We fly mapping surveys over quarries, farms and road works, and we build our own field equipment.
We need a fixed-wing survey drone that takes off and lands vertically, because most of our sites have no runway.

1. Sixty aircraft a year. Parts and bought units may cost up to €9,000 an aircraft without the camera, and all tooling together up to €15,000.
2. We are a light fabrication and assembly shop. We have no laminating room and nobody trained for that work.
3. Wingspan 3,000 mm; take-off mass 14 kg.
4. Payload 1 kg, including our mapping camera of 560 g. Its body is 100 × 74 × 40 mm. The lens, 64 mm across and 48 mm long, points straight down, and round it are four M3 threads on 84 × 56 mm. Pictures must be free of drive vibration.
5. Two hours on the wing at 20 m/s, plus three minutes of hover.
6. Drives run at 44.4 V from our stock packs: 22.2 V, 22 Ah, 62 × 190 × 76 mm, 2.1 kg each.
7. Vertical thrust of at least 1.5 times the weight, for gusty sites.
8. Gusts and turns up to 3 g.
9. Touchdown at up to 1.5 m/s on gravel or short grass.
10. The structure sees −20 °C in a winter van and 70 °C in the sun.
11. For the van, no dismantled unit may be larger than 1,750 × 1,150 mm in plan. One person must rig the aircraft in ten minutes with hand keys, without joining single wires.
12. One pull by a person standing beside it must cut every drive. Preflight checks must be possible with the drives dead.
13. Pictures are tagged by satellite to the centimetre, so the receiver needs a clear view of the sky.

The designer's answer:

**What the flight asks for**

1. **Design weight.** The pieces add up to an estimated 14.9 kg, the leads to 0.8 kg, and the payload beyond the camera to 0.4 kg: 16.1 kg, or 158 N. That is over the 14 kg asked, so I size everything at 158 N.

2. **Fixed lift rotors and a separate pusher.** Tilting rotors would save the pusher drive, about 0.5 kg, but put a pivot, a lock and an actuator into the load path of each tilting rotor. Four fixed rotors and one pusher need only motor bearings.

3. **Wing.** The area is about 0.74 m² (centre 0.28, outer wings 0.23 each). With a lift coefficient of 1.2 it stalls at √(2 × 158 / (1.225 × 0.74 × 1.2)) = 17 m/s, so 20 m/s leaves 18%. A smaller wing would eat into that.

**Keeping four rotors clear of everything**

4. **Twin booms, 930 mm apart.** They carry the rotors and the tail. A 559 mm rotor then clears the pod's side by more than 100 mm, and front and rear discs, 800 mm between centres, clear each other by 241 mm.

5. **Motors under the booms.** On top, the rear blades would sweep about 258 mm above the ground, through the wing's trailing edge. Underneath they pass below it. The price is that the wing covers about 6% of each rear disc.

6. **Lift drives.** With the full payload the centre of mass is estimated 20 mm ahead of the rotors' middle, so each front rotor carries 41.5 N in hover. At 65 N and 1.8 N m peak, that takes 1.15 N m, just over the motor's rated 1.1 N m. Whether the windings bear that for three minutes stays open until their heat is measured; if not, a larger motor is needed. Drive is direct, with no reducer. At 180 rpm/V the peak torque takes 34 A, within a 60 A controller. Two 8 × 16 × 5 ball bearings carry the 65 N. Diagonal rotors turn the same way, so torque differences give yaw.

7. **Boom.** Carbon tube, 22 × 19. With both rotors at full thrust and 15 N of lift on the tail, about 27 N m passes the cable slot, its weakest section: 27,000 / 204 mm³ = 132 MPa. The notch at the slot's ends raises that, and the tube maker's limit must still be set against it. The tail boom is 16 × 14.

8. **Pusher.** At a glide ratio of 14 the drag is 11 N. With a propeller efficiency of 70% that is about 320 W at the shaft, or 0.5 N m at 6,000 rpm, against 1.0 N m rated. Its 50 N of static thrust goes into a 3 mm aluminium firewall. An upright blade would clear the ground by only 7.5 mm, so an angle sensor lets the controller park the blades level.

9. **Inverted V tail.** It joins the two booms and steers pitch and yaw with two surfaces. Two fins with rudders and an elevator would need three.

10. **Control surfaces.** At 20 m/s and full throw of 20° an aileron needs about 0.2 N m (245 Pa × 0.039 m² × 0.067 m × 0.3). A ruddervator, with less area and chord, needs less at its 25°. The servos give 0.4 N m rated and 1.1 N m peak. Arm and horn are both 22 mm, so servo and surface turn equally.

**A wing without laminating**

11. **Formed polycarbonate skins.** With no laminating room, the large shells are vacuum formed: 1.0 mm on the wing, 1.3 mm on the pod. PETG would soften near 70 °C. Simple forming moulds for eight shells are still to be costed against the tooling limit. It allows no injection moulds, so small curved pieces are printed in PA12.

12. **Webs against hot buckling.** From 20 to 70 °C, polycarbonate held by carbon spars is squeezed by about 0.33%. Seven foam webs a side leave at most 37 mm of skin between webs in the centre wing. Such a strip buckles at about 0.28% with hinged edges and 0.49% with clamped ones, so the bond to the webs matters. With six webs, 52 mm would run free to the trailing edge. That strip would buckle at about 0.24% even with clamped edges, and ripple in the sun. The seventh web leaves 25 mm on either side of it, which buckle at 0.28 × (37 / 25)² = 0.61% even with hinged edges. The outer skins are free to grow, and keep six. Between the bolt ribs, under the fairing, 64 mm of skin has no web yet. Flat, it would buckle at about 0.09% even with clamped edges, so it needs webs too.

13. **Freedom to grow.** A 580 mm nylon aileron grows 2.9 mm over 50 K. Outer, tip and tail spars and the hinge wires are therefore bonded at one end only. The centre spars are bonded in every rib, and the wide printed ribs take the restraint.

14. **Wing joint.** A bent 20 × 16 tube of 6061-T6 reaches 150 mm into each side. At 3 g it carries 67 N m: 67,000 / 464 mm³ = 144 MPa, against a yield of about 240 MPa. The centre spar is 26 × 20.2, with three quarters of its plies at 45°, because one rotor alone can twist it with 26 N m.

**Camera, packs and electronics in one pod**

15. **Pod width.** Two packs in series give 44.4 V and 977 Wh. Side by side they are 124.5 mm wide and set a pod 162 mm wide. The camera sits ahead of them, and the electronics lie under and behind the wing.

16. **Camera mount.** Four gel mounts of 2 N/mm give 18 Hz under the camera. Hover shakes at about 79 Hz, of which some 6% passes. A 1 kg payload sags 1.2 mm. The plate meets stops after 3 mm; the lens stands 7 mm above the window.

17. **Satellite receiver.** It sits on a ground plate high in the nose, under printed nylon, which lets the signal through.

18. **Power and stop.** All drives at peak draw about 180 A through 200 A plugs. Pulling the arming plug by its cord opens that circuit. The avionics regulator and the servo board are fed ahead of the plug, each through its own fuse, so autopilot, camera, radio and control surfaces can be checked with the drives dead. Fed after the plug, the servos would be dead too.

19. **Leads and cooling.** Phase leads run through wing and booms. Blind-mate plugs join pod, wing, booms and tail. Two 40 mm fans draw air along the five controllers, which stand on an aluminium tray.

20. **Legs.** Two printed leaf springs and a carbon rear leg form a tripod. A landing at 1.5 m/s is estimated to stress the main legs to 38 MPa, close to what printed PA12 bears.

**Making**

- Polycarbonate shells: formed in hollow moulds, so the outside is true; openings routed or drilled.
- Plain ribs, frames, floor and avionics tray: laser-cut birch plywood. Webs: laser-cut foam.
- Fairings, hard ribs, legs, tail and control surfaces: PA12 powder prints, which need no tool.
- Clamps and motor mounts: milled 6061-T6, for true bores and flat motor seats.
- Equipment tray, plates and horns: laser-cut aluminium.
- Bought: carbon tube, motors, propellers, controllers, servos, packs, avionics and plugs.

**Assembly and service**

1. Bond frames and tray into the hull, fit the electronics, then bond on deck and wing saddle.
2. Fit legs, camera mount, nose and pusher.
3. Build the wing's ribs, spars and webs as a ladder, lay in the leads, and close the skins.
4. Bolt the centre wing to the pod, then the pylons with their booms to the wing. The drive plugs mate on the way.
5. In the field, with the packs in, slide on the outer wings and tail, with one screw a side each.
6. For the packs, undo two hatch screws, two plugs and three straps. Their plugs go in once wings and tail are on, as they make the servos live. The arming plug goes in last.

**Check against the brief**

- Volume and trade: no piece needs laminating, so the trade is met. The hours for sixty aircraft a year are still to be worked out.
- Cost and tooling: not costed. Formed skins, tool-free prints and bought tubes serve both.
- Span: met, 3,000 mm.
- Mass: missed, about 16.1 kg against 14 kg. Plastic shells are part of the price of not laminating. Question to the buyer: may 16.1 kg stand? Bought laminated shells alone couldn't save the 2.1 kg, as the formed ones weigh only about 1.9 kg in all.
- Payload: missed for 0.44 kg of the 1 kg. The mounts bear it all, but the camera fills their plate, so a place and fixings for the rest must be worked out. At 3 g the plate comes down on the stops. Picture sharpness: to be tested.
- Endurance: to be tested. Two hours at 380 W and three minutes at 2.6 kW take 890 of 977 Wh. The 380 W needs a glide ratio of 14, which legs and stopped rotors put in doubt. Their drag must be summed: above (977 − 130) / 2 = 423 W the two hours are missed, and they must be made cleaner.
- Voltage and packs: met.
- Thrust: to be tested. At 65 N a rotor it is 1.57 times at the front pair, which leaves under 5% in hand, and the packs are nearly empty at landing. The autopilot turns home on a charge reserve, set by a thrust test on low packs; this may cut into the two hours.
- 3 g: to be tested; the joiner is at 144 MPa. The centre spar bears more bending at the pod, and its stress there is still to be worked out.
- Touchdown: to be tested. Leg stress, lens clearance and the pusher's 7.5 mm are the weak spots. Hot nylon is softer and weaker, so leg stress and travel must also be worked out at 70 °C, and the legs thickened if they fall short.
- Temperature: missed between the bolt ribs, where the skin bears about 0.09% against a squeeze of 0.33% and needs webs. The rest is to be tested on a bonded wing panel, at 70 °C and at −20 °C. Behind the sixth web the skin now bears 0.61% against a squeeze of 0.33%; the 37 mm strips, at 0.28 to 0.49%, hang on their bond, which needs an epoxy that holds at 70 °C. If they ripple, the webs must leave no more than 34 mm.
- Van: met. The largest unit is 1,566 × 1,000 mm with its blades turned lengthwise.
- Rigging: no single wires; the ten minutes are to be tested. The tail screws hold by a nylon locking patch and are renewed when it is worn, as thread lock would take hours to cure each time. The wings' lock screws have no patch in the model yet, and need one. At an estimated minute for each of three units, half a minute for each of four screws and three minutes for the packs, it takes 3 + 2 + 3 = 8 minutes. Laying the stop cord comes on top.
- Stop: missed. One pull cuts every drive, but the cord lies on top of the pod, between the rotors, where nobody can reach it safely. It must run on along the wing to a handle at each tip, 1,500 − 465 − 280 = 755 mm outside the discs, and there only trip a catch, so that a spring throws the plug out: the feet stand 134 mm from the middle, and 158 × 134 / (1,500 + 134) = 13 N upward at a tip overturns the aircraft. To be tested: a light tug must trip the catch, and wing bending must not.
- Dead-drive checks: met for autopilot, camera, radio and control surfaces.
- Centimetre position: to be tested.

**Open points**

The model that follows has neither the cord to the wing tips with its catch, nor fixings for the rest of the payload.

- Needed before release: stop cord with its catch, payload fixings, webs between the bolt ribs, patched wing screws, and the buyer's word on mass.
- Also before release: the costing and every test named above.

design.py (build123d, millimetres) builds the pieces and their assembly, and ends with product, the parts list, where each made piece names the folder of its shop programs. Its other words: bodies: what moves as one, the first standing still; joins: how the copies of a body hold; joints: a tree, each at 0 in the pose drawn; loops: pins that close a linkage; cables: drawn only; order: each copy with the way it comes from, and how far; show: about six seconds of the product at work; carries: the load of its use; yearly: how many are made in a year; spec: the ratings, loads, sizes and flows of such a product; drives: what moves each axis; tools: tool points with their payload; balances: it walks, flies, swims or balances. Part 1 of 5:

FILE: design.py
"""Twin-boom lift-plus-cruise VTOL survey drone. x to port, y aft, z up; the feet stand on z = 0."""
import functools
import math
from collections import namedtuple

from build123d import *


PORT, STARBOARD, AFT, AHEAD, UP, DOWN = (1, 0, 0), (-1, 0, 0), (0, 1, 0), (0, -1, 0), (0, 0, 1), (0, 0, -1)
SIDES = (1, -1)
CUT, KEEP = Mode.SUBTRACT, Mode.INTERSECT
FAR = 700  # past the end of any piece
BOND, SEAM = 0.1, 0.3  # glue line; gap round a cover
SKIN_BOND, SKIN_BED, LAND_W = 0.18, 0.4, 7  # under a formed skin, a printed piece stands on narrow lands in a bed of thickened epoxy
PLY, THICK_PLY = 3, 4
CLEAR = {2: 2.4, 3: 3.4, 4: 4.5, 5: 5.5}  # clearance holes
WELL = {2: 4.8, 3: 6.4, 4: 8, 5: 11}  # room for a head
PILOT = 1.7  # for a 2.2 tapping screw

# ---- pod: rows of y, half width, bottom, top
Lines = namedtuple("Lines", "rows parting front rear")
POD = Lines(((-484, 0, 163, 163), (-440, 37, 132, 205), (-350, 65, 111, 243), (-225, 78, 109, 271), (-50, 81, 115, 288),
             (130, 76, 127, 294), (330, 62, 136, 269), (500, 50, 145, 251), (612, 37, 159, 233), (680, 27, 171, 225)), 185, -225, 612)
FULLNESS, DRAFT = 2.3, 1.5  # 2 would be an ellipse
POD_WALL, COVER_WALL = 1.3, 1.2
LINING = POD_WALL + SKIN_BOND
SEAM_STRIP = (20, 0.5)  # laps hull and deck inside their seam
SILL_Z, SADDLE_FRONT, SADDLE_REAR, OPENING_REAR = 236, -1, 335, 479  # hatch and wing openings
WINDOW_Y, WINDOW_D, GLASS_Z, GLASS_D, GLASS_T, WINDOW_LIP = -285, 97, 128, 96, 2, 4
SCOOP_Y, SCOOP_Z, SCOOP_L, SCOOP_H, SCOOP_PROUD, INLET_D = -196, 167, 44, 26, 9, 14
DRAIN_Y, DRAIN_D = -212, 3
AIR_SLOT, AIR_SLOT_Z, AIR_IN_YS, AIR_OUT_YS = (27, 5), 242.5, (104, 138, 172), (353, 383, 418)  # the fans' air comes in under the wing and leaves by the rear hatch
COWL_SCOOP, COWL_SCOOP_Y, GILL, GILL_Y = (30, 36, 10), 626, (7, 12), 669  # the pusher's own air, on top of the cowl
AERIAL_Y, AERIAL_L, AERIAL_LEAN, AERIAL_STUD, AERIAL_GRIP = 530, 106, 8, 6, 4.5

# ---- legs: rows of z, x, leading edge, trailing edge, thickness
LEG = ((2, 134, -29, 79, 8), (10, 131, -23, 64, 8), (24, 125, -14, 44, 8), (45, 117, -9, 34, 11), (70, 107, -8, 39, 13.5),
       (95, 94, -8, 44, 17), (115, 78, -10, 47, 22), (130, 61, -13, 50, 29), (146, 40, -16, 52, 38))
LEG_FULLNESS, FOOT_PAD_T = 3, 2  # each leg is an evenly stressed leaf spring
LEG_Y, LEG_ROOT_X, LEG_PAD, LEG_PAD_T, LEG_BOLT_PITCH, LEG_TANG = 18, 56, (108, 44), 5, 84, (29, 26)
REAR_FOOT_Y, REAR_RAKE, REAR_LEG_D, REAR_LEG_L, REAR_CAP_D = 600, 8, 12, 175, 15
REAR_FAIRING = ((80, 21, 14.6), (108, 29, 15.4), (133, 41, 17), (160, 62, 21))  # along the leg, chord, thickness

# ---- wing: sizes on the inside of its skins, y from the root's leading edge
Foil = namedtuple("Foil", "front rear thick camber")
WING_Y, WING_Z, INCIDENCE, DIHEDRAL = 24, 262, 2, 3.5
CHORD, THICK, CAMBER, SKIN, EDGE_LAND = 276, 0.12, 0.03, 1.0, 0.25
BREAK_X, PANEL_START, PANEL_L = 500, 4, 900
SWEEP, TIP_SWEEP, REAR_SWEEP = 43, 28, 40
TIP = ((925, 79, 232.5, 0.12), (950, 91, 229, 0.118), (971, 105, 226, 0.11), (987, 121, 224, 0.095), (997, 139, 222.5, 0.07), (1002, 162, 221.5, 0.03))  # x and section
AILERON_SPAN, AILERON_HINGE, AILERON_KNUCKLES, AILERON_HORN, AILERON_THROW = (250, 830), (200, 4.6), (264, 540, 816), 283, 20
PITOT_X, PITOT_Y, PITOT_DROP, PITOT_MAST, PITOT_TUBE = -342, 68, 42, (20, 8), (4, 52)
STATIC_Y, TOTAL_Y, MAST_SPIGOT, HOSE_D = -4, 1, (12, 7), 3  # the mast's two passages

# ---- booms and rotors
BOOM_X, BOOM_Z, BOOM_D, BOOM_BORE, TAIL_BOOM_D, TAIL_BOOM_BORE = 465, 223, 22, 19, 16, 14
FRONT_ROTOR_Y, REAR_ROTOR_Y = -281, 519
PYLON_FRONT, PYLON_REAR, PYLON_W, PYLON_BOTTOM, PYLON_R = 16, 274, 36, 208, 12
CLAMP_YS, CLAMP_W, CLAMP_L, CLAMP_H, CLAMP_GAP, CLAMP_PLAY = (26, 238), 38, 24, 19, 1, 0.03
NACELLE_NECK = ((0, 33.5, -17, 15), (30, 31, -16.8, 15.4), (55, 25, -15.4, 15.4), (70, 18.5, -14.7, 14.7), (78, 14.6, -14.2, 14.2))  # y toward the wing
FRONT_NACELLE = Lines(((-46, 0, 0, 0), (-41, 15, -8.6, 8), (-30, 26, -13.6, 12.2), (-15, 31.6, -16.2, 14.3), *NACELLE_NECK), 0, -30, 55)
REAR_NACELLE = Lines(((-70, 0, 0, 0), (-63, 16, -8.6, 8.6), (-50, 25, -12.8, 12.8), (-25, 32, -16, 14.6), *NACELLE_NECK), 0, -50, 55)
Motor = namedtuple("Motor", "bell base height stator stack bearing shaft")
LIFT_MOTOR = Motor(60, 52, 27, 53, 13, (8, 16, 5), 4)  # bearing: bore, outside, width
PUSH_MOTOR = Motor(43, 40, 57, 35, 30, (8, 16, 5), 8)
MOTOR_DROP, MOTOR_PCD, MOTOR_FOOT, PROP_SCREW_PITCH = 4, 25, 5, 12  # the base lies under the boom's axis; four M3 on 25, two M3 at 12
ROTORS = ((1, FRONT_ROTOR_Y, -1, 96), (-1, FRONT_ROTOR_Y, 1, 41), (1, REAR_ROTOR_Y, 1, -7), (-1, REAR_ROTOR_Y, -1, -38))  # side, y, hand, blade angle
# blades: rows of radius, chord, blade angle, thickness
LIFT_BLADE = ((8, 18, 0, 6), (20, 19, 0, 6), (36, 24, 8, 5.5), (62, 46, 20, 4.6), (95, 59, 19, 4.2), (150, 50, 13, 3.4), (205, 37, 9.5, 2.6), (250, 24, 8, 1.9), (272, 14, 7, 1.4), (279.5, 7, 7, 1))
PUSH_BLADE = ((8, 16, 0, 10), (18, 16, 12, 9), (32, 18, 36, 6.5), (60, 27, 34, 4.4), (95, 30, 23, 3.4), (135, 24, 17, 2.5), (168, 16, 13.5, 1.8), (184, 10, 12.5, 1.3), (190.5, 5, 12, 1))
LIFT_HUB, PUSH_HUB = (26, 7), (26, 12)
PUSHER_Z, FIREWALL_Y, FIREWALL_T, PUSHER_ANGLE = 198, 622, 3, -27
SPINNER_D, SPINNER_L, BACKPLATE_T = 50, 50, 3

# ---- tail: x runs from the apex down each panel
TAIL_Y, TAIL_SLOPE, TAIL_FOIL = 945, 32, Foil(0, 164, 0.095, 0)
TAIL_L = BOOM_X / math.cos(math.radians(TAIL_SLOPE))
APEX_Z = BOOM_Z + BOOM_X * math.tan(math.radians(TAIL_SLOPE))
TAIL_CORNER = 45  # radius of the trailing corner at the boom
SOCKET = ((-22, 9), (-8, 10.3), (15, 10.8), (80, 10.8), (115, 7.5), (146, 1.5))  # y, radius
RUDDER_SPAN, RUDDER_HINGE, RUDDER_KNUCKLES, RUDDER_HORN, RUDDER_THROW = (50, 490), (118, 0), (64, 270, 476), 125, 25

# ---- inside the pod
FRONT_FRAME_Y, SPAR_FRAME_YS, REAR_FRAME_Y, AERIAL_FRAME_Y = POD.front, (82, 212), 332, 477.5
FLOOR_Z, FLOOR_HALF, FLOOR_REAR, FLOOR_TABS, TAB_W = 146, 65, -4, (-32, 32), 24
BATTERY_STOP, END_PAD_T, PAD_YS = (100, 8, 6), 4, (-186, -40)  # the end pads take up packs 4 longer
PACK, PACK_Y, PACK_PAD_T, PACK_GAP = (62, 190, 76), -111, 1.5, 0.5
PACK_PLUG_SIZE, PACK_PLUG_Y, PACK_LOOP, PACK_LOOP_Y = (36, 34, 12), -88, (40, 14, 20), -158
MAIN_PINS = (18, 10)  # QS10: pitch, diameter
STRAP_YS, STRAP_W, STRAP_T = (-180, -120, -50), 20, 1
TRAY_Z, TRAY_T, CLINCH_HOLE = 158.5, 1.5, 4.2
TRAY = ((SPAR_FRAME_YS[0], 50), (222, 50), (300, 45), (REAR_FRAME_Y, 42), (420, 39), (AERIAL_FRAME_Y + PLY, 30))  # y, half width
TRAY_WINDOWS = ((125, 68, 70), (190, 80, 40), (378, 38, 54), (445, 36, 22))  # y, width, length; it is whole under the speed controllers, as their heat sink
POWER_BOARD, POWER_Y, POWER_HOLES = (96, 90, 2), 137, ((42, -38), (42, 18), (-42, -38), (-42, 18))
SERVO_BOARD, SERVO_BOARD_Y, SERVO_BOARD_HOLES = (70, 80, 1.6), 378, ((31, -36), (31, 36), (-31, -36), (-31, 36))
POWER_PLUGS = {"J8": ("XH", 3, -39, -10, 90)}  # JST series, poles, x, y, turn; only a VH carries 44.4 V
SERVO_PLUGS = {"J1": ("VH", 2, 0, 34.5, 0), "J2": ("XH", 3, 18, -35, 0), "J3": ("XH", 3, -18, -35, 0), "J4": ("XH", 3, 18, -27, 0), "J5": ("XH", 3, -18, -27, 0),
               "J6": ("XH", 5, 0, -35, 0), "J7": ("XH", 2, -18, 34.5, 0), "J8": ("XH", 2, 18, 34.5, 0)}
JST = {"XH": (2.5, 2.4, 5.8, 9.8), "VH": (3.96, 0, 8.5, 16.5)}  # pitch, ends, width, height with the plug
BOARD_CORNER, OUTLET_PINS_Y, XT60_PINS = 3, 31.5, (7.2, 2.7)  # pins: pitch, hole
XT60, OUTLET_Y = (16, 30, 8.4), 44  # a mated pair
TERMINAL_XS, TERMINAL_Y, TERMINAL_HOLE = (0, 24), -34, 6.4  # plus and minus, M6
LUG, LUG_TUBE, WASHER = (12, 24, 2), (7.5, 5.5, 11), ((12, 6.4), 1.6)  # ring terminal: width, reach, palm; its tube's outside, bore and length
STANDOFF_LOW, STANDOFF_HIGH, STUD = 8, 25, 6
ESC, ESC_Y, ESC_PITCH, ESC_EAR = (14, 60, 28), 262, 18, 34
PHASE_PLUG, PHASE_PLUG_Y, PHASE_PINS = (8.4, 21, 14), 16, (-6, 0, 6)  # MR60
FAN, FAN_BORE, FAN_HUB, FAN_PITCH, FAN_BLADES, FAN_X, FAN_Z = (40, 40, 10), 37.4, 21, 32, 7, 20.5, 183
SHROUD_FRONT, SHROUD_REAR, SHROUD_WALL, FAN_WALL, SHROUD_FOOT = 240, 310, 1.2, 6, (24, 325.5)
RADIO, RADIO_Y, RADIO_EAR = (57, 30, 13), 445, 19
AUTOPILOT, CUBE, AUTOPILOT_Y, GEL_PAD = (46, 84, 12), (38, 38, 22), 136, (14, 14, 6)
SIDE_PORTS, END_PORTS = (-32, -20, 20, 32), (-13, 0, 13)
RECEIVER, REGULATOR, SIDE_UNIT_X, SIDE_UNIT_Y = (16, 36, 8), (16, 36, 8), 36, 128
CAMERA, LENS, CAMERA_Z, CAMERA_SCREWS, CAMERA_PLATE_T = (100, 74, 40), (64, 48), 183, (84, 56), 2
DAMPER, DAMPER_PITCH, COMPASS, COMPASS_Y = (10, 10), (112, 52), (20, 20, 6), -400
CAMERA_TRAVEL, CAMERA_STOP_L, BRACKET_SCREW_Z = 3, 34, 210  # in a landing the camera plate comes down on two stops before the lens reaches the window
GNSS, GNSS_Y, GROUND_PLATE, SHELF_Z, SHELF_T = (48, 14), -272, (68, 1), 237, 2.4  # above camera and packs, under the nose's nylon
NOSE_SCREW_Y, NOSE_LUG_X, NOSE_LUG_Z, NOSE_PLAY = -232, 67, 264, 0.2
ARMING, ARMING_Y, ARMING_Z, ARMING_PLUG_H, EYE_H, EYE_D = (36, 16), 10.5, (225, 263), 30, 35.5, 4.5
HATCH_FLANGE, HATCH_BLOCK, COVER_HOLE = 2, (14, 12, 10), 4  # the wide hole takes up what long prints stray
FIREWALL_D, FIREWALL_PCD, COWL_SCREW_Y, AIR_WAY = 61, 51, 617, 27.5  # the cooling air passes above and below the motor, out to this radius

# ---- inside the wing
SPAR_Y, SPAR_Z, CENTRE_SPAR, OUTER_SPAR, SPAR_END = 90, 6.5, (26, 20.2), (22, 20.1), 644  # tubes: outside, bore; the centre spar carries the booms' torque
REAR_SPAR_Y, REAR_SPAR_Z, REAR_SPAR, PIN_D, PIN_L = 200, 6, (10, 8.1), 8, 40
TIP_SPAR_Y, TIP_SPAR_Z, TIP_SPAR, TIP_SPAR_START = 128, 5.5, (12, 10), 505
JOINER_D, JOINER_WALL, JOINER_LEG, JOINER_R = 20, 2, 150, 100
BOLT_X, BOLTS, BOLT_RIB_W, END_RIB_W = 42, ((50, -11.7), (180, -7.7)), 20, 18  # bolts: y, z of the bush's foot
BUSH_D, BUSH_L, BUSH_FLANGE, BOLT_SEAT = 13, 22.5, (16, 2), 9  # the seat: half the length of the beam under a bush
CENTRE_RIB_XS, OUTER_RIB_XS = (150, 265, 380), (120, 247, 380, 510, 635, 740, 833)
WEB_YS, WEB_T, WEB_NIP = (38, 74, 106, 144, 182, 222, 250), 3, 0.2
WEB_LAST_RIBS = (3, 7, 0, 0, 2, 2)  # the outer rib at which each web ends; 0: it runs on to the tip
WEB_COUNTS = {"Centre": len(WEB_YS), "Outer": len(WEB_LAST_RIBS)}  # the outer skins are free to grow, and need no seventh web
NOSE_STRIP, NOSE_STRIP_JOINT, NOSE_STRIP_BOND = (12, 1.5), OUTER_RIB_XS[3], 0.3  # both skins lap on it: depth, wall
LANE_SLOT, LANE_Y, LANE_Z, HOSE_Z, CHEEK = (43, 10), 140.5, 2, 6, (7.6, 16.9)  # the cables' slot in a bolt rib; a boom rib's cheek, from and to x
DRIVE_SOCKET, DRIVE_PLUG_H, DRIVE_FLANGE, MATE_Z, POD_PLUG_X = (15, 46, 13), 9, (26, 54, 2), -7.5, 14  # pod and booms plug into the wing as they are bolted on
FRAME_ROD_D, FRAME_ROD_Y, FRAME_ROD_Z, FRAME_ROD_PLAY = 8, 27.5, 7, 1  # the rear peg sets the frame; the front one lies in a slot
AIR_DATA, AIR_DATA_Z, AIR_DATA_WINDOW = (16, 22, 9), 4, (50, 32)
LOCK_Y, LOCK_Z, TONGUE = 38, 5, (16, 4)
WING_PLUG, WING_PLUG_Y, WING_PLUG_Z = (16, 20, 9), 136, 7
SPIGOT_L, HINGE_SPAR, SKIN_LIP, BAY_R = 12, (-16.5, -12), 6, 2.6  # hinge spar and skin edge, from the hinge line

# ---- control linkages
TAIL_WALL, AILERON_WALL, SURFACE_GAP, KNUCKLE_W, KNUCKLE_D, WIRE_D = 0.9, 1.1, 1.5, 8, 5.6, 2
ARM, LINK, BALL_OUT, HORN_T, HORN_TAB = 22, 52, 4, 2, (5, 19)  # arm and horn are equal: a parallelogram
SERVO, SERVO_X, SERVO_Y, SERVO_LUG = (35, 30, 10), 23.5, -7, 19
COVER, COVER_T, COVER_X, COVER_R = (58, 56), 1, 19, 4

# ---- motor mounts and tail joints
MOUNT_HALF, MOUNT_TOP, MOUNT_WALL, MOUNT_NOSE, MOUNT_NECK, MOUNT_STOP, MOUNT_EARS, MOUNT_RING = 18, 7, 6, 16, 35, 33, 48, 1.7
MOUNT_SOCKETS = ((1, BOOM_D, 77), (-1, TAIL_BOOM_D, 69))  # way, tube, end: each tube is bonded two diameters deep
CROSS_PIN, CROSS_PIN_Y, CLOCK_PIN, CLOCK_PIN_AT = (3, 30), 42, (3, 10), (7, 3.5)  # they set the rotors level; the clocking pin's y and z in a clamp
CAP_EAR, CAP_DEPTH, CAP_CROWN, CLAMP_SCREW_X, CLAMP_FIX_Y, CLAMP_FIX_Z = 11, 15, 8, 14.8, 6, 15
BOOM_SLOT_Y, BOOM_SLOT, LINER_T = 164, (54, 14.5), 0.8
PROP_PLATE, TAIL_PLUG = (22, 3), (8, 10)
TAIL_SPAR_Y, TAIL_SPAR, TAIL_RIB_XS = 20, (8, 6), (100, 195, 270, 355, 440, 500)
TAIL_SPAR_SEAT, WIRE_END_PLAY = (22, 11), 3  # the spar's seats reach so far from each end of a panel, and are so wide
APEX_YS, APEX_W, APEX_T, APEX_R, APEX_LEG, APEX_SCREW_X = (48, 88), 14, 2, 3, 40, 27
SOCKET_DEPTH, BOOM_END_L, TAIL_SCREW_Y, TAIL_SCREW_X = 60, 34, -24, 10.5  # the screw's place, from the boom's end


# ======== features and places ========
def seat(x, y, z, way=UP):
    """Where a screw, insert or hole starts; way points out of the work."""
    return Location(Plane((x, y, z), z_dir=way))


def raised(seats, height):
    return [s * Pos(0, 0, height) for s in seats]


def within(frames, seats):
    return [f * s for f in frames for s in seats]


def mirrored(place):
    """The same place on the other side of the aircraft."""
    p = Plane(place)
    return Location(Plane((-p.origin.X, p.origin.Y, p.origin.Z), (p.x_dir.X, -p.x_dir.Y, -p.x_dir.Z), (-p.z_dir.X, p.z_dir.Y, p.z_dir.Z)))


def both(*places):
    return [*places, *map(mirrored, places)]


def block(x0, x1, y0, y1, z0, z1, mode=Mode.ADD, at=Location()):
    with Locations(at * Pos((x0 + x1) / 2, (y0 + y1) / 2, (z0 + z1) / 2)):
        Box(abs(x1 - x0), abs(y1 - y0), abs(z1 - z0), mode=mode)


def bosses(seats, d, length, mode=Mode.ADD):
    with Locations(*seats):
        Cylinder(d / 2, length, align=(Align.CENTER, Align.CENTER, Align.MAX), mode=mode)


def holes(seats, d, depth, above=0):
    bosses(raised(seats, above), d, depth + above, CUT)


def insert_holes(seats, size, length):
    holes(seats, size + 1, length + 1.5)


def turned(*profile, mode=Mode.ADD):
    """Revolves points (radius, z) about z."""
    with BuildSketch(Plane.XZ) as section:
        Polygon(*profile, align=None)
    revolve(section.sketch, Axis.Z, mode=mode)


def tube(sizes, length, start=0):
    """A tube along z."""
    with BuildPart() as piece:
        with BuildSketch(Plane.XY.offset(start)):
            Circle(sizes[0] / 2)
            Circle(sizes[1] / 2, mode=CUT)
        extrude(amount=length)
    return piece.part


def spar(sizes, length, start=0):
    """A tube with a lead-in at each end."""
    with BuildPart() as piece:
        add(tube(sizes, length, start))
        chamfer([end.outer_wire().edge() for end in piece.faces().filter_by(Plane.XY)], 0.4)
    return piece.part


def case(sizes, radius, z=0):
    """A box with round upright corners, standing on z."""
    with BuildSketch(Plane.XY.offset(z)) as plan:
        RectangleRounded(sizes[0], sizes[1], radius)
    extrude(plan.sketch, sizes[2])


def opening(x0, x1, y0, y1, radius):
    """Cuts a round-cornered window from a sketch."""
    with Locations(((x0 + x1) / 2, (y0 + y1) / 2)):
        RectangleRounded(x1 - x0, y1 - y0, radius, mode=CUT)


def opposite(part):
    with BuildPart() as other:
        mirror(part, about=Plane.YZ)
    return other.part


def steps(a, b, count):
    return [a + (b - a) * k / count for k in range(count + 1)]


def spline(points, tangents=None):
    return Edge.make_spline(points, tangents, parameters=list(range(len(points))), scale=False)


def closed(*runs):
    """A face bounded by runs in turn, joined by straight lines. A run is an edge or a point."""
    ends = [(r @ 0, r @ 1) if isinstance(r, Edge) else (Vector(r), Vector(r)) for r in runs]
    edges = []
    for run, (_, end), (start, _) in zip(runs, ends, ends[1:] + ends[:1]):
        edges += [run] * isinstance(run, Edge) + ([Edge.make_line(end, start)] if (end - start).length > 1e-6 else [])
    return Face(Wire(edges))


# ======== streamlined bodies: pod and nacelles ========
@functools.cache
def fair_curve(lines):
    return Edge.make_spline([row[1:] for row in lines.rows], parameters=[math.sqrt(row[0] - lines.rows[0][0]) for row in lines.rows]).geom_adaptor()


def girth(lines, y, inset=0.0):
    """Half width, bottom, widest line, top and fullness at y, inset under the skin. Past the parted length the section grows round."""
    tip, end = lines.rows[0][0], lines.rows[-1][0]
    here, before, after = (fair_curve(lines).Value(math.sqrt(v - tip)).Coord() for v in (y, y - 0.01, y + 0.01))
    half, bottom, top = (v + way * inset * math.hypot(1, (b - a) / 0.02) for v, a, b, way in zip(here, before, after, (-1, 1, -1)))
    past = min(max((lines.front - y) / (lines.front - tip), (y - lines.rear) / (end - lines.rear), 0), 1)
    ease = past * past * (3 - 2 * past)
    return half, bottom, lines.parting + ((here[1] + here[2]) / 2 - lines.parting) * ease, top, FULLNESS - (FULLNESS - 2) * ease


def arch(y, sizes, side, way=1):
    """The upper (1) or lower (-1) half of a section, from port to starboard or back."""
    half, bottom, mid, top, n = sizes
    high, lean, points = (top if side > 0 else bottom) - mid, math.tan(math.radians(DRAFT)) * (n - 2) / (FULLNESS - 2), []
    for a in steps(0, math.pi, 14):
        r = (abs(math.cos(a)) ** n + abs(math.sin(a)) ** n) ** (-1 / n)
        points.append(Vector(way * (half - lean * abs(high) * r * math.sin(a)) * r * math.cos(a), y, mid + high * r * math.sin(a)))
    return spline(points, [Vector(-way * lean * abs(high), 0, rise * high) * (math.pi / 14) for rise in (1, -1)])


def stations(lines, y0, y1):
    tip = lines.rows[0][0]
    a, b = math.sqrt(y0 - tip), math.sqrt(y1 - tip)
    return [tip + u * u for u in steps(a, b, max(5, round(30 * (b - a) / math.sqrt(lines.rows[-1][0] - tip))))]


@functools.cache
def streamlined(lines, y0, y1, inset=0.0, side=0):
    """The solid body from y0 to y1, or its half on one side of the parting."""
    faces = []
    for y in stations(lines, y0, y1):
        sizes = girth(lines, y, inset)
        faces.append(closed(arch(y, sizes, side)) if side else closed(arch(y, sizes, 1), arch(y, sizes, -1, -1)))
    with BuildPart() as body:
        loft(faces)
    return body.part


def pod_side(y, z, inset=0.0):
    """Half width of the pod."""
    half, bottom, mid, top, n = girth(POD, y, inset)
    return (half - math.tan(math.radians(DRAFT)) * abs(mid - z)) * (1 - ((z - mid) / ((top if z > mid else bottom) - mid)) ** n) ** (1 / n)


def belly(x, y):
    """Height of the pod's underside."""
    half, bottom, mid, _, n = girth(POD, y)
    z = bottom
    for _ in range(6):
        z = mid - (mid - bottom) * (1 - abs(x / (half - math.tan(math.radians(DRAFT)) * (mid - z))) ** n) ** (1 / n)
    return z


# ======== aerofoils: wing and tail ========
ROOT_FOIL = Foil(0, CHORD, THICK, CAMBER)


def wing_foil(x):
    """The outer wing's section, x from the break."""
    q = x / PANEL_L
    return Foil(SWEEP * q + TIP_SWEEP * q ** 8, CHORD - REAR_SWEEP * q ** 3, THICK, CAMBER)


def height(foil, y, side):
    """Upper (1) or lower (-1) face of a four-digit section, or its camber line (0)."""
    chord = foil.rear - foil.front
    t = max((y - foil.front) / chord, 0)
    half = 5 * foil.thick * (0.2969 * math.sqrt(t) - 0.126 * t - 0.3516 * t ** 2 + 0.2843 * t ** 3 - 0.1036 * t ** 4)
    return chord * (5 * foil.camber * t * (1 - t) * (1 - 0.45 * t) + side * half) + side * EDGE_LAND * t


def flank(x, foil, side, offset=0.0, end=None, way=1):
    """One face of the section from the nose back to end (or forward, way -1), offset outward."""
    chord, points = foil.rear - foil.front, []
    reach = ((end or foil.rear) - foil.front)
    for u in steps(0, 1, 16):
        y = foil.front + reach * u * u
        normal = Vector(0, -side * (height(foil, y + 0.001, side) - height(foil, y, side)), side * 0.001).normalized() if u else Vector(AHEAD)
        points.append(Vector(x, y + offset * (reach / chord * u * u) ** 4, height(foil, y, side)) + normal * offset)
    return spline(points[::way])


def foil_face(x, foil, offset=0.0, end=None):
    return closed(flank(x, foil, 1, offset, end), flank(x, foil, -1, offset, end, -1))


def lens(z, x, y0, y1, thick, fullness=2):
    """A level section of a leg or mast."""
    points = []
    for a in steps(0, 2 * math.pi, 16)[:-1]:
        r = (abs(math.cos(a)) ** fullness + abs(math.sin(a)) ** fullness) ** (-1 / fullness)
        points.append((x + thick / 2 * r * math.cos(a), (y0 + y1) / 2 + (y1 - y0) / 2 * r * math.sin(a), z))
    return Face(Wire([Edge.make_spline(points, periodic=True, parameters=list(range(17)))]))


def flat_foil(foil, offset, end):
    return Plane.YZ.to_local_coords(foil_face(0, foil, offset, end))


def thin_end(foil, thickness):
    """The y at which the section has thinned to that."""
    return next(y for y in range(int(foil.rear), 0, -1) if height(foil, y, 1) - height(foil, y, -1) >= thickness)


@functools.cache
def wing_inside(x0, x1, inset=SKIN_BED):
    with BuildPart() as inside:
        loft([foil_face(x, wing_foil(x), -inset, wing_foil(x).rear - 11) for x in steps(x0, x1, 2)])
    return inside.part


# ======== where things are ========
WING = Pos(0, WING_Y, WING_Z) * Rot(-INCIDENCE, 0, 0)
OUTER = WING * Pos(BREAK_X, 0, 0) * Rot(0, -DIHEDRAL, 0)
BREAK = Rot(0, DIHEDRAL, 0)  # the centre wing's end, seen from the outer wing
TAIL = Pos(0, TAIL_Y, APEX_Z) * Rot(0, TAIL_SLOPE, 0)
ALONG_X, ALONG_Y, OVER = Rot(0, 90, 0), Rot(-90, 0, 0), Rot(180, 0, 0)  # for pieces drawn along z

FLOOR_TOP, TRAY_TOP = FLOOR_Z + THICK_PLY, TRAY_Z + TRAY_T
PACK_Z = FLOOR_TOP + PACK_PAD_T
PACK_HALF, PACK_TOP = PACK[0] + PACK_GAP / 2, PACK_Z + PACK[2]
PACKS = both(Pos((PACK[0] + PACK_GAP) / 2, PACK_Y, PACK_Z))
PACK_PLUG = Pos(0, PACK_PLUG_Y - PACK_Y, PACK[2])
POWER = Pos(0, POWER_Y, TRAY_TOP + STANDOFF_LOW)
SERVO_SUPPLY = Pos(0, SERVO_BOARD_Y, TRAY_TOP + STANDOFF_LOW)
AVIONICS = POWER * Pos(0, 0, POWER_BOARD[2] + STANDOFF_HIGH)
AVIONICS_TOP = AVIONICS.position.Z + PLY
ESC_XS = [k * ESC_PITCH for k in (1, -1, 2, -2, 0)]  # in the order of ROTORS, then the pusher
ESCS = [Pos(x, ESC_Y, TRAY_TOP) for x in ESC_XS]
PHASE_PLUG_AT = Pos(0, PHASE_PLUG_Y, ESC[2])
ESC_EARS, RADIO_EARS = [Pos(0, way * ESC_EAR, 0) for way in SIDES], [Pos(0, way * RADIO_EAR, 0) for way in SIDES]
FANS = [seat(side * FAN_X, SHROUD_REAR + FAN[2], FAN_Z, AHEAD) for side in SIDES]  # they blow aft
FAN_HOLES = [Pos(a * FAN_PITCH / 2, b * FAN_PITCH / 2, 0) for a in SIDES for b in SIDES]
FAN_SEATS = [seat(side * FAN_X + way * FAN_PITCH / 2, SHROUD_REAR, FAN_Z + way * FAN_PITCH / 2, AFT) for side in SIDES for way in SIDES]
SHROUD_SEATS = both(Pos(*SHROUD_FOOT, TRAY_TOP))
TERMINALS = [POWER * Pos(x, TERMINAL_Y, POWER_BOARD[2]) for x in TERMINAL_XS]
RADIO_AT = Pos(0, RADIO_Y, TRAY_TOP)
POWER_POSTS = [POWER * Pos(x, y, -STANDOFF_LOW) for x, y in POWER_HOLES]
SERVO_POSTS = [SERVO_SUPPLY * Pos(x, y, -STANDOFF_LOW) for x, y in SERVO_BOARD_HOLES]
TRAY_THREADS = POWER_POSTS + SERVO_POSTS + within(ESCS, ESC_EARS) + within([RADIO_AT], RADIO_EARS) + SHROUD_SEATS
BOARD_PLUGS = [((series, poles), at * Pos(x, y, board[2]) * Rot(0, 0, turn), name, ref)
               for name, at, board, plugs in (("Power board", POWER, POWER_BOARD, POWER_PLUGS), ("Servo board", SERVO_SUPPLY, SERVO_BOARD, SERVO_PLUGS))
               for ref, (series, poles, x, y, turn) in plugs.items()]
GEL_PADS = both(*[Pos(14, AUTOPILOT_Y + way * 32, AVIONICS_TOP) for way in SIDES])

CAMERA_AT = Pos(0, WINDOW_Y, CAMERA_Z)
CAMERA_SEATS = both(*[seat(CAMERA_SCREWS[0] / 2, way * CAMERA_SCREWS[1] / 2, 0, DOWN) for way in SIDES])
BRACKET_TOP = CAMERA_Z - CAMERA_PLATE_T - DAMPER[1]
DAMPERS = both(*[seat(DAMPER_PITCH[0] / 2, WINDOW_Y + way * DAMPER_PITCH[1] / 2, BRACKET_TOP) for way in SIDES])
BRACKET_SEATS = both(seat(DAMPER_PITCH[0] / 2, POD.front, BRACKET_SCREW_Z, AFT))
NOSE_SEATS = both(seat(NOSE_LUG_X, NOSE_SCREW_Y, BRACKET_TOP - 8, PORT)) + [seat(0, NOSE_SCREW_Y, NOSE_LUG_Z)]  # driven from outside
SHELF_SEATS = both(seat(22, POD.front, 247, AFT))
NOSE_PEGS, NOSE_LEADS = both(seat(30, POD.front, 122, AFT)), both(seat(66, POD.front, 180, AFT))
BATTERY_HATCH_SEATS = [seat(0, POD.front + THICK_PLY + HATCH_BLOCK[1] / 2, 260), seat(0, SADDLE_FRONT - HATCH_BLOCK[1] / 2, 260)]
REAR_HATCH_SEATS = [seat(0, SADDLE_REAR + HATCH_BLOCK[1] / 2, 248), seat(0, AERIAL_FRAME_Y - HATCH_BLOCK[1] / 2, 246)]
FAIRING_SEATS = within([WING], both(seat(28, ARMING_Y - WING_Y, 0)) + [seat(0, CHORD + 18, 0)])

LEG_POINT = Vector(LEG_ROOT_X, LEG_Y, belly(LEG_ROOT_X, LEG_Y))
LEG_WAYS = [Vector(LEG_ROOT_X + x, LEG_Y + y, belly(LEG_ROOT_X + x, LEG_Y + y)) - LEG_POINT for x, y in ((0, 0.1), (0.1, 0))]
LEG_ROOT = Location(Plane(LEG_POINT, LEG_WAYS[0], LEG_WAYS[0].cross(LEG_WAYS[1])))  # x along the hull, z out of it
LEG_BOLTS = [LEG_ROOT * Pos(way * LEG_BOLT_PITCH / 2, 0, 0) for way in SIDES]
LEG_INSERT_DEPTH = 2.2
REAR_LEG = Pos(0, REAR_FOOT_Y, REAR_CAP_D / 2) * Rot(REAR_RAKE, 0, 0)
AERIAL = Pos(0, AERIAL_Y, girth(POD, AERIAL_Y)[3]) * Rot(-AERIAL_LEAN, 0, 0)
AIR_INLETS = both(seat(pod_side(SCOOP_Y + 16, SCOOP_Z), SCOOP_Y + 16, SCOOP_Z, PORT))

FIREWALL = Pos(0, FIREWALL_Y, PUSHER_Z) * ALONG_Y * Rot(0, 0, 180)  # z aft, y up
PUSH_BASE = FIREWALL * Pos(0, 0, FIREWALL_T)
PUSH_SEAT = PUSH_BASE * Pos(0, 0, PUSH_MOTOR.height) * Rot(0, 0, PUSHER_ANGLE)
PUSH_STACK = BACKPLATE_T + PUSH_HUB[1]
MOTOR_SEATS = [Rot(0, 0, 45 + 90 * k) * seat(MOTOR_PCD / 2, 0, 0, DOWN) for k in range(4)]
FIREWALL_SEATS = [Rot(0, 0, 45 + 90 * k) * seat(FIREWALL_PCD / 2, 0, 0) for k in range(4)]
COWL_SEATS = both(seat(girth(POD, COWL_SCREW_Y)[0], COWL_SCREW_Y, POD.parting + 6, PORT))

BOLT_SEATS = [seat(0, y, z) for y, z in BOLTS]
BOLT_RIBS = both(WING * Pos(BOLT_X, 0, 0)) + both(WING * Pos(BOOM_X, 0, 0))
END_RIBS = both(WING * Pos(BREAK_X - END_RIB_W / 2, 0, 0))
LOCK_HEAD, LOCK_NUT = seat(0, LOCK_Y, LOCK_Z + 6), seat(0, LOCK_Y, LOCK_Z - 10, DOWN)
JOINER = WING * Pos(BREAK_X - SPAR_Z * math.tan(math.radians(DIHEDRAL / 2)), SPAR_Y, SPAR_Z)
WING_PLUG_AT = Pos(0, WING_PLUG_Y, WING_PLUG_Z)
MATE = Pos(0, LANE_Y, MATE_Z)
DRIVE_PLUGS = both(WING * Pos(POD_PLUG_X, 0, 0) * MATE) + within(BOLT_RIBS[2:], [MATE])
FRAME_RODS = [seat(BOLT_X, LANE_Y + way * FRAME_ROD_Y, FRAME_ROD_Z, PORT) for way in SIDES]
AIR_DATA_AT = WING * Pos(BOLT_X - BOLT_RIB_W / 2, BOLTS[0][0], AIR_DATA_Z) * Rot(0, -90, 0)
CENTRE_BAYS = (BOLT_X + BOLT_RIB_W / 2 + BOND, BOOM_X - BOLT_RIB_W / 2 - BOND)  # from the bolt rib to the boom rib
CENTRE_STRIP_PITCH = (CENTRE_BAYS[1] - CENTRE_BAYS[0]) / 2  # two nose strips to a side
CENTRE_STRIP_XS = [start + k * CENTRE_STRIP_PITCH for start, ks in ((CENTRE_BAYS[0], (0, 1)), (-CENTRE_BAYS[1], (1, 0))) for k in ks]
OUTER_BAYS = (PANEL_START + SPIGOT_L + BOND, PANEL_L - SPIGOT_L - BOND)
PITOT = WING * Pos(PITOT_X, PITOT_Y, 0)

BOOMS = [Pos(side * BOOM_X, 0, 0) for side in SIDES]
CLAMPS = within(BOOMS, [Pos(0, y, BOOM_Z) for y in CLAMP_YS])
CLAMP_FIXES = [seat(0, way * CLAMP_FIX_Y, CLAMP_FIX_Z, DOWN) for way in SIDES]
CAP_SCREWS = both(seat(CLAMP_SCREW_X, 0, -CAP_EAR, DOWN))
MOUNTS = [Pos(side * BOOM_X, y, BOOM_Z) * Rot(0, 0, 180 * (y == REAR_ROTOR_Y)) for side, y, _, _ in ROTORS]  # y toward the wing
LIFT_BASE = Pos(0, 0, -MOTOR_DROP) * Rot(0, 180, 0)
PROP_SEATS = [Pos(side * BOOM_X, y, BOOM_Z - MOTOR_DROP - LIFT_MOTOR.height) * Rot(0, 0, angle) for side, y, _, angle in ROTORS]
PROP_SCREWS = both(seat(PROP_SCREW_PITCH / 2, 0, -LIFT_HUB[1] - PROP_PLATE[1], DOWN))
CROSS_PINS = [seat(MOUNT_HALF, way * CROSS_PIN_Y, 0, PORT) for way, _, _ in MOUNT_SOCKETS]
CLOCK_SEAT = seat(CLAMP_W / 2, *CLOCK_PIN_AT, PORT)
FRONT_NACELLE_SEATS, REAR_NACELLE_SEATS = ([seat(x, y, -3.5, DOWN) for x, y in ((-22.5, 42), far)] for far in ((0, -35.5), (22.5, -40)))

TAIL_END = Pos(BOOM_X, TAIL_Y + SOCKET_DEPTH, BOOM_Z)
TAIL_ENDS = [TAIL_END, mirrored(TAIL_END) * Rot(0, 180, 0)]  # x points outboard
TAIL_SCREW, TAIL_INSERT = (seat(x, TAIL_SCREW_Y, 0, PORT) for x in (TAIL_SCREW_X, TAIL_BOOM_BORE / 2 - 0.5))
APEX_SEATS = [seat(APEX_SCREW_X, y, APEX_T / 2 + 3) for y in APEX_YS]
TAIL_BOOM_L = TAIL_Y + SOCKET_DEPTH - REAR_ROTOR_Y - MOUNT_STOP

Linkage = namedtuple("Linkage", "hinge servo arm")


def linkage(foil, x, hinge):
    """Frames at the hinge, the servo's case and its arm. The cover lies flush in the lower skin."""
    y = hinge[0] - LINK
    front, middle, rear = (height(foil, y + SERVO_Y + way * COVER[1] / 2, -1) - SKIN for way in (-1, 0, 1))
    tilt = math.atan((rear - front) / COVER[1])
    z = (front + 2 * middle + rear) / 4 - SERVO_Y * math.tan(tilt) + COVER_T + SERVO[2] / 2
    at_hinge = Pos(x, *hinge) * Rot(math.degrees(math.asin((hinge[1] - z) / LINK)), 0, 0)
    at_arm = at_hinge * Pos(0, -LINK, 0)
    return Linkage(at_hinge, Pos(at_arm.position) * Rot(math.degrees(tilt), 0, 0), at_arm)


AILERON_LINK = linkage(wing_foil(AILERON_HORN + COVER_X), AILERON_HORN, AILERON_HINGE)
RUDDER_LINK = linkage(TAIL_FOIL, RUDDER_HORN, RUDDER_HINGE)
INBOARD = Rot(0, -90, 0)
COVER_Z = -SERVO[2] / 2
COVER_SEATS = [seat(COVER_X + a * (COVER[0] / 2 - COVER_R), SERVO_Y + b * (COVER[1] / 2 - COVER_R), COVER_Z - COVER_T, DOWN) for a in SIDES for b in SIDES]
LUG_SEATS = [seat(SERVO_X, SERVO_Y + way * SERVO_LUG, COVER_Z - COVER_T, DOWN) for way in SIDES]


def on_controls(part, *places):
    """Places on the port and starboard ailerons' linkages, then on the ruddervators'."""
    port = [[panel * getattr(link, part) * place for place in places] for panel, link in ((OUTER, AILERON_LINK), (TAIL, RUDDER_LINK))]
    return [place for group in port for place in both(*group)]


# ======== pod ========
def glue_line(z=0):
    """Trims a skin back from the parting."""
    block(-2 * FAR, 2 * FAR, -FAR, FAR, z - SKIN_BOND / 2, z + SKIN_BOND / 2, CUT)


def pod_half(side):
    with BuildPart() as shell:
        loft([closed(arch(y, girth(POD, y), side), arch(y, girth(POD, y, POD_WALL), side, -1)) for y in stations(POD, POD.front + BOND, POD.rear)])
        glue_line(POD.parting)
    return shell.part


HULL_HOLES = ([(s, LEG_TANG[0] + 1) for s in both(LEG_ROOT)] + [(s, CLEAR[5]) for s in both(*LEG_BOLTS)] + [(s, INLET_D) for s in AIR_INLETS]
              + [(REAR_LEG * seat(0, 0, REAR_LEG_L - 28, DOWN), REAR_LEG_D + 1), (seat(0, DRAIN_Y, belly(0, DRAIN_Y), DOWN), DRAIN_D)])


def make_hull():
    with BuildPart() as hull:
        add(pod_half(-1))
        for d in sorted({d for _, d in HULL_HOLES}):
            holes([s for s, size in HULL_HOLES if size == d], d, 8, above=8)
    return hull.part


def make_deck():
    with BuildPart() as deck:
        add(pod_half(1))
        block(-FAR, FAR, -FAR, OPENING_REAR, SILL_Z, FAR, CUT)
        holes([AERIAL], AERIAL_STUD + 0.5, 5, above=5)
    return deck.part


SEAM_STRIP_YS = (FRONT_FRAME_Y + THICK_PLY + 1, POD.rear - 8)


def make_seam_strip(side):
    """A flat strip, sprung to the pod's side."""
    (width, thick), faces = SEAM_STRIP, []
    for y in stations(POD, *SEAM_STRIP_YS):
        zs = steps(POD.parting - width / 2, POD.parting + width / 2, 4)
        outside, inside = ([(side * (pod_side(y, z, LINING) - t), y, z) for z in zs] for t in (0, thick))
        faces.append(closed(spline(outside), spline(inside[::-1])))
    with BuildPart() as strip:
        loft(faces)
    return strip.part


def make_aerial_seat():
    """Gives the aerial's nut a flat face under the curved deck."""
    with BuildPart() as pad:
        add(streamlined(POD, AERIAL_Y - 20, AERIAL_Y + 20, LINING))
        bosses([AERIAL], 16, AERIAL_GRIP, KEEP)
        holes([AERIAL], AERIAL_STUD + 0.5, AERIAL_GRIP)
    return pad.part


def pod_section(y0, y1, inset):
    """The largest outline that fits between y0 and y1, in x and z."""
    a, b = girth(POD, y0, inset), girth(POD, y1, inset)
    sizes = (min(a[0], b[0]), max(a[1], b[1]), a[2], min(a[3], b[3]), a[4])
    return Plane.XZ.to_local_coords(closed(arch(0, sizes, 1), arch(0, sizes, -1, -1)))


def make_nose():
    tip, flange = POD.rows[0][0], 2
    with BuildPart() as room:
        add(streamlined(POD, tip + 5, POD.front - flange, COVER_WALL))
        bosses([seat(0, WINDOW_Y, GLASS_Z + 2)], WINDOW_D + 4, 40, CUT)
        bosses(NOSE_PEGS, 9, 10, CUT)
        with BuildSketch(Plane.XZ.offset(-POD.front - 1)):
            add(pod_section(POD.front, POD.front, 6))
            with Locations(*[(s.position.X, s.position.Z) for s in NOSE_PEGS]):
                Circle(5, mode=CUT)
        extrude(amount=flange + 2)
        bosses(raised(NOSE_SEATS, 20 + NOSE_PLAY), 11, 20, CUT)
    with BuildPart() as nose:
        add(streamlined(POD, tip + 0.1, POD.front))
        add(room.part, mode=CUT)
        holes([seat(0, WINDOW_Y, GLASS_Z)], WINDOW_D, 40)
        holes([seat(0, WINDOW_Y, GLASS_Z + 3)], WINDOW_D - 2 * WINDOW_LIP, 4)
        holes(raised(NOSE_SEATS, 20 + NOSE_PLAY), WELL[3], 20 - HATCH_FLANGE)
        holes(raised(NOSE_SEATS, 5), COVER_HOLE, 5)
        bosses(raised(NOSE_PEGS, THICK_PLY), 4, THICK_PLY + 1)
    return nose.part


def make_cowl():
    (width, length, proud), front = COWL_SCOOP, COWL_SCOOP_Y

    def ring(y, high, wide):
        middle = girth(POD, y)[3] - 5
        return Plane.XZ.offset(-y) * lens(0, 0, middle - 5 - high, middle + 5 + high, wide)
    with BuildPart() as cowl:
        add(streamlined(POD, POD.rear + SEAM, POD.rows[-1][0]))
        bosses(raised(COWL_SEATS, 0.6), 8, 3)
        loft([ring(front, proud, width), ring(front + length / 2, proud - 3, width - 2), ring(front + length, -1, width - 12)])
        loft([ring(front - 1, proud - 1.3, width - 3), ring(front + 0.6 * length, proud - 6, width - 7)], mode=CUT)
        add(streamlined(POD, POD.rear - 1, POD.rows[-1][0] + 1, COVER_WALL), mode=CUT)
        holes(COWL_SEATS, CLEAR[3], 4, above=2)
        with BuildSketch(Plane.YZ):
            with Locations((GILL_Y, PUSHER_Z + GILL[1])):
                RectangleRounded(*GILL, 3)
        extrude(amount=FIREWALL_D, both=True, mode=CUT)
    return cowl.part


def air_slots(ys, start):
    """Cuts slots through both flanks, just above the sill, from x = start outward."""
    for side in SIDES:
        with BuildSketch(Plane.YZ.offset(side * start)) as slots:
            with Locations(*[(y, AIR_SLOT_Z) for y in ys]):
                SlotOverall(*AIR_SLOT)
        extrude(slots.sketch, side * 60, mode=CUT)


def hatch(y0, y1, seats, hoops):
    with BuildPart() as room:
        add(streamlined(POD, y0 - 1, y1 + 1, COVER_WALL))
        bosses(raised(seats, 60), 10, 60, CUT)
    with BuildPart() as lid:
        add(streamlined(POD, y0, y1))
        add(room.part, mode=CUT)
        for y in hoops:
            with BuildSketch(Plane.XZ.offset(-y)):
                add(pod_section(y - 1.2, y, COVER_WALL / 2))
                add(pod_section(y - 1.2, y, COVER_WALL + 3), mode=CUT)
            extrude(amount=1.2)
        block(-FAR, FAR, -FAR, FAR, 0, SILL_Z + SEAM, CUT)
        holes(raised(seats, 60), WELL[3], 60 - HATCH_FLANGE)
        holes(raised(seats, 5), COVER_HOLE, 6)
    return lid.part


def make_battery_hatch():
    return hatch(POD.front + SEAM, SADDLE_FRONT - SEAM, BATTERY_HATCH_SEATS, (-150, -25))


def make_rear_hatch():
    with BuildPart() as lid:
        add(hatch(SADDLE_REAR + SEAM, OPENING_REAR - SEAM, REAR_HATCH_SEATS, (400,)))
        air_slots(AIR_OUT_YS, 10)
    return lid.part


def make_hatch_block():
    with BuildPart() as ledge:
        Box(*HATCH_BLOCK, align=(Align.CENTER, Align.CENTER, Align.MAX))
        chamfer(ledge.edges().filter_by(Axis.Y).group_by(Axis.Z)[0], 3)
        insert_holes([Location()], 3, 6)
    return ledge.part


def leave_room_for_wing(side):
    """Cuts away the wing, and all on that side of its chord plane."""
    extrude(WING * foil_face(-100, ROOT_FOIL, SKIN + SEAM), 200, dir=PORT, mode=CUT)
    block(-FAR, FAR, -FAR, FAR, 0, side * FAR, CUT, WING)


FLANGE_DROP = 4.5  # from a drive plug's mating face to the underside of its flange


def plug_seat(at, length):
    """Cuts the recess for a drive plug's flange, and the way for its body and leads."""
    x, y = DRIVE_FLANGE[0] / 2 + BOND, DRIVE_FLANGE[1] / 2 + BOND
    block(-x, x, -y, y, -FLANGE_DROP - BOND, 5, CUT, at)
    block(-DRIVE_SOCKET[0] / 2 - 2, DRIVE_SOCKET[0] / 2 + 2, -length / 2, length / 2, -DRIVE_PLUG_H - 1, 5, CUT, at)

def make_wing_saddle():
    wall, post_foot, bridge = 1.8, 212, POD_PLUG_X + DRIVE_FLANGE[0] / 2 + 1
    with BuildPart() as above_lip:
        add(streamlined(POD, SADDLE_FRONT, SADDLE_REAR, 6))
        block(-FAR, FAR, -FAR, FAR, SILL_Z + 3, FAR)
    with BuildPart() as room:
        add(streamlined(POD, SADDLE_FRONT + wall, SADDLE_REAR - wall, wall))
        add(above_lip.part, mode=KEEP)
        for y, z in BOLTS:
            block(-FAR, FAR, y - BOLT_SEAT, y + BOLT_SEAT, z - 14, z, CUT, WING)
        block(-bridge, bridge, LANE_Y - DRIVE_FLANGE[1] / 2 - 2, BOLTS[1][0], MATE_Z - 8, BOLTS[1][1], CUT, WING)  # carries the drive plugs
        for side in SIDES:
            block(side * bridge, side * (bridge + 4), BOLTS[0][0], BOLTS[1][0], BOLTS[1][1] - 14, BOLTS[0][1], CUT, WING)
        block(-34, 34, SADDLE_FRONT, ARMING_Y + ARMING[1] / 2 + 2.5, SILL_Z + 10, FAR, CUT)
        block(-7, 7, WING_Y + CHORD + 10, FAR, SILL_Z + 3, FAR, CUT)
    with BuildPart() as saddle:
        add(streamlined(POD, SADDLE_FRONT, SADDLE_REAR))
        add(room.part, mode=CUT)
        block(-FAR, FAR, -FAR, FAR, 0, SILL_Z + BOND / 2, CUT)
        leave_room_for_wing(1)
        for y in SPAR_FRAME_YS:
            for side in SIDES:
                block(side * (BOLT_X - 7), side * (BOLT_X + 7), y - 14, y - BOND / 2, post_foot, SILL_Z + 4)
        for ledge in (BATTERY_HATCH_SEATS[1], REAR_HATCH_SEATS[0]):
            block(-7, 7, -7, 7, -HATCH_BLOCK[2], 0, at=ledge)
        block(-ARMING[0] / 2 - BOND, ARMING[0] / 2 + BOND, -ARMING[1] / 2 - BOND, ARMING[1] / 2 + BOND, 0, FAR, CUT, Pos(0, ARMING_Y, 0))
        for at in DRIVE_PLUGS[:2]:
            plug_seat(at, DRIVE_SOCKET[1] + 1)
        air_slots(AIR_IN_YS, BOLT_X)
        insert_holes(within(BOLT_RIBS[:2], BOLT_SEATS), 5, 8)
        insert_holes(FAIRING_SEATS + [BATTERY_HATCH_SEATS[1], REAR_HATCH_SEATS[0]], 3, 6)
    return saddle.part


def make_wing_fairing():
    with BuildPart() as room:
        add(streamlined(POD, SADDLE_FRONT + COVER_WALL, SADDLE_REAR - COVER_WALL, COVER_WALL))
        bosses(raised(FAIRING_SEATS, 60), 10, 70, CUT)
    with BuildPart() as fairing:
        add(streamlined(POD, SADDLE_FRONT, SADDLE_REAR))
        add(room.part, mode=CUT)
        leave_room_for_wing(-1)
        holes(raised(FAIRING_SEATS, 60), WELL[3], 60 - HATCH_FLANGE)
        holes(raised(FAIRING_SEATS, 5), COVER_HOLE, 6)
        with BuildSketch(Plane.XY.offset(ARMING_Z[1] - 5)):
            with Locations((0, ARMING_Y)):
                RectangleRounded(ARMING[0] + 2, ARMING[1] + 2, 2)
        extrude(amount=60, mode=CUT)
    return fairing.part


def make_front_frame():
    with BuildPart() as frame:
        with BuildSketch(Plane.XZ):
            add(pod_section(FRONT_FRAME_Y, FRONT_FRAME_Y + THICK_PLY, LINING))
            opening(-48, 48, 174, 238, 16)
            opening(-20, 20, 120, 138, 8)
            with Locations(*[(x, FLOOR_Z + THICK_PLY / 2) for x in FLOOR_TABS]):
                Rectangle(TAB_W + 0.2, THICK_PLY + 0.2, mode=CUT)
            for seats, d in ((SHELF_SEATS + BRACKET_SEATS, CLEAR[3]), (NOSE_PEGS, 4.3), (NOSE_LEADS, 9)):
                with Locations(*[(s.position.X, s.position.Z) for s in seats]):
                    Circle(d / 2, mode=CUT)
        extrude(amount=-THICK_PLY)
    return frame.part


def pod_frame(y, half, top, mouth=0):
    """A frame whose opening carries the equipment tray; with a mouth it is open at the sill."""
    with BuildPart() as frame:
        with BuildSketch(Plane.XZ):
            add(pod_section(y, y + PLY, LINING))
            inside = min(pod_side(y + k * PLY, POD.parting + SEAM_STRIP[0] / 2, LINING) for k in (0, 1)) - SEAM_STRIP[1] - BOND
            Rectangle(2 * inside, FAR, mode=KEEP)  # its sides go down between the seam strips
            opening(-half, half, TRAY_Z, top, 2.5)
            if mouth:
                opening(-mouth, mouth, top - 10, FAR, 2.5)
                opening(-FAR, FAR, SILL_Z, FAR, 2.5)
            keel = girth(POD, y + PLY)[1] + 9
            if TRAY_Z - 8 - keel > 5:
                opening(-half / 2, half / 2, keel, TRAY_Z - 8, (TRAY_Z - 8 - keel) / 2 - 0.5)
        extrude(amount=-PLY)
    return frame.part


def make_main_frame():
    return pod_frame(SPAR_FRAME_YS[0], 58, 206, BOLT_X - 8)


def make_middle_frame():
    return pod_frame(SPAR_FRAME_YS[1], 53, 206, BOLT_X - 8)


def make_rear_frame():
    return pod_frame(REAR_FRAME_Y, 45, 218, 34)


def make_aerial_frame():
    return pod_frame(AERIAL_FRAME_Y, 33, 224)


def make_tail_bulkhead():
    keel_front, plug_front = 563, POD.rear - 7
    with BuildPart() as stock:
        block(-FAR, FAR, plug_front, FAR, 0, FAR)
        block(-1.5, 1.5, keel_front + 8, plug_front, 0, PUSHER_Z - 21)
        block(-13, 13, 0, plug_front, 0, girth(POD, plug_front)[1] + 3)
        bosses([REAR_LEG * Pos(0, 0, REAR_LEG_L + 2)], REAR_LEG_D + 6, 50)
    with BuildPart() as bulkhead:
        add(streamlined(POD, keel_front, FIREWALL_Y, LINING))
        add(stock.part, mode=KEEP)
        with BuildSketch(Plane(FIREWALL)):
            Circle(PUSH_MOTOR.base / 2)
            SlotOverall(2 * AIR_WAY, LEAD_HOLE, rotation=90)
        extrude(amount=plug_front - FIREWALL_Y, mode=CUT)
        holes([REAR_LEG * Pos(0, 0, REAR_LEG_L)], REAR_LEG_D + 2 * BOND, 60)
        insert_holes(within([FIREWALL], FIREWALL_SEATS), 3, 6)
        holes(raised(COWL_SEATS, -2), 4, 7.5, above=3)
    return bulkhead.part


def make_battery_floor():
    front = FRONT_FRAME_Y + THICK_PLY
    with BuildPart() as floor:
        with BuildSketch():
            with Locations((0, (front + FLOOR_REAR) / 2)):
                Rectangle(2 * FLOOR_HALF, FLOOR_REAR - front)
            with Locations(*[(x, front - THICK_PLY / 2 + 0.2) for x in FLOOR_TABS]):
                Rectangle(TAB_W, THICK_PLY)
            with Locations(*[(side * (PACK_HALF + 5), y) for side in SIDES for y in STRAP_YS]):
                Rectangle(10, STRAP_W + 2, mode=CUT)
            with Locations(*[(side * 30, y) for side in SIDES for y in (-150, -85)]):
                RectangleRounded(32, 34, 10, mode=CUT)
        extrude(amount=THICK_PLY)
    return floor.part


def make_battery_stop():
    with BuildPart() as stop:
        with BuildSketch():
            RectangleRounded(*BATTERY_STOP[:2], 3)
        extrude(amount=BATTERY_STOP[2])
    return stop.part


def make_battery_pad():
    with BuildPart() as pad:
        with BuildSketch():
            RectangleRounded(2 * PACK_HALF - 6, 30, 5)
        extrude(amount=PACK_PAD_T)
    return pad.part


def make_equipment_tray():
    with BuildPart() as tray:
        with BuildSketch():
            Polygon(*[(half, y) for y, half in TRAY], *[(-half, y) for y, half in TRAY[::-1]], align=None)
            for y, width, length in TRAY_WINDOWS:
                opening(-width / 2, width / 2, y - length / 2, y + length / 2, 6)
            with Locations(*[(s.position.X, s.position.Y) for s in TRAY_THREADS]):
                Circle(CLINCH_HOLE / 2, mode=CUT)
        extrude(amount=TRAY_T)
    return tray.part


def board_blank(sizes, places, plugs):
    with BuildPart() as board:
        case(sizes, BOARD_CORNER)
        holes([seat(x, y, sizes[2]) for x, y in places], 3.2, sizes[2])
        pins = [Pos(x, y, sizes[2]) * Rot(0, 0, turn) * Pos(side * JST[series][0] / 2, 0, 0)
                for series, _, x, y, turn in plugs.values() if series == "VH" for side in SIDES]
        if pins:
            holes(pins, 1.7, sizes[2])
    return board.part


def make_power_board():
    with BuildPart() as board:
        add(board_blank(POWER_BOARD, POWER_HOLES, POWER_PLUGS))
        holes([seat(x, TERMINAL_Y, POWER_BOARD[2]) for x in TERMINAL_XS], TERMINAL_HOLE, POWER_BOARD[2])
        holes([seat(x + side * XT60_PINS[0] / 2, OUTLET_PINS_Y, POWER_BOARD[2]) for x in ESC_XS for side in SIDES], XT60_PINS[1], POWER_BOARD[2])
    return board.part


def make_servo_board():
    return board_blank(SERVO_BOARD, SERVO_BOARD_HOLES, SERVO_PLUGS)


def make_avionics_tray():
    with BuildPart() as tray:
        with BuildSketch():
            RectangleRounded(*POWER_BOARD[:2], 8)
            with GridLocations(14, 1, 3, 1):
                SlotOverall(42, 7, rotation=90, mode=CUT)
            with Locations(*[(side * 35, 33) for side in SIDES]):
                Circle(6, mode=CUT)
            with Locations(*POWER_HOLES):
                Circle(CLEAR[3] / 2, mode=CUT)
        extrude(amount=PLY)
    return tray.part
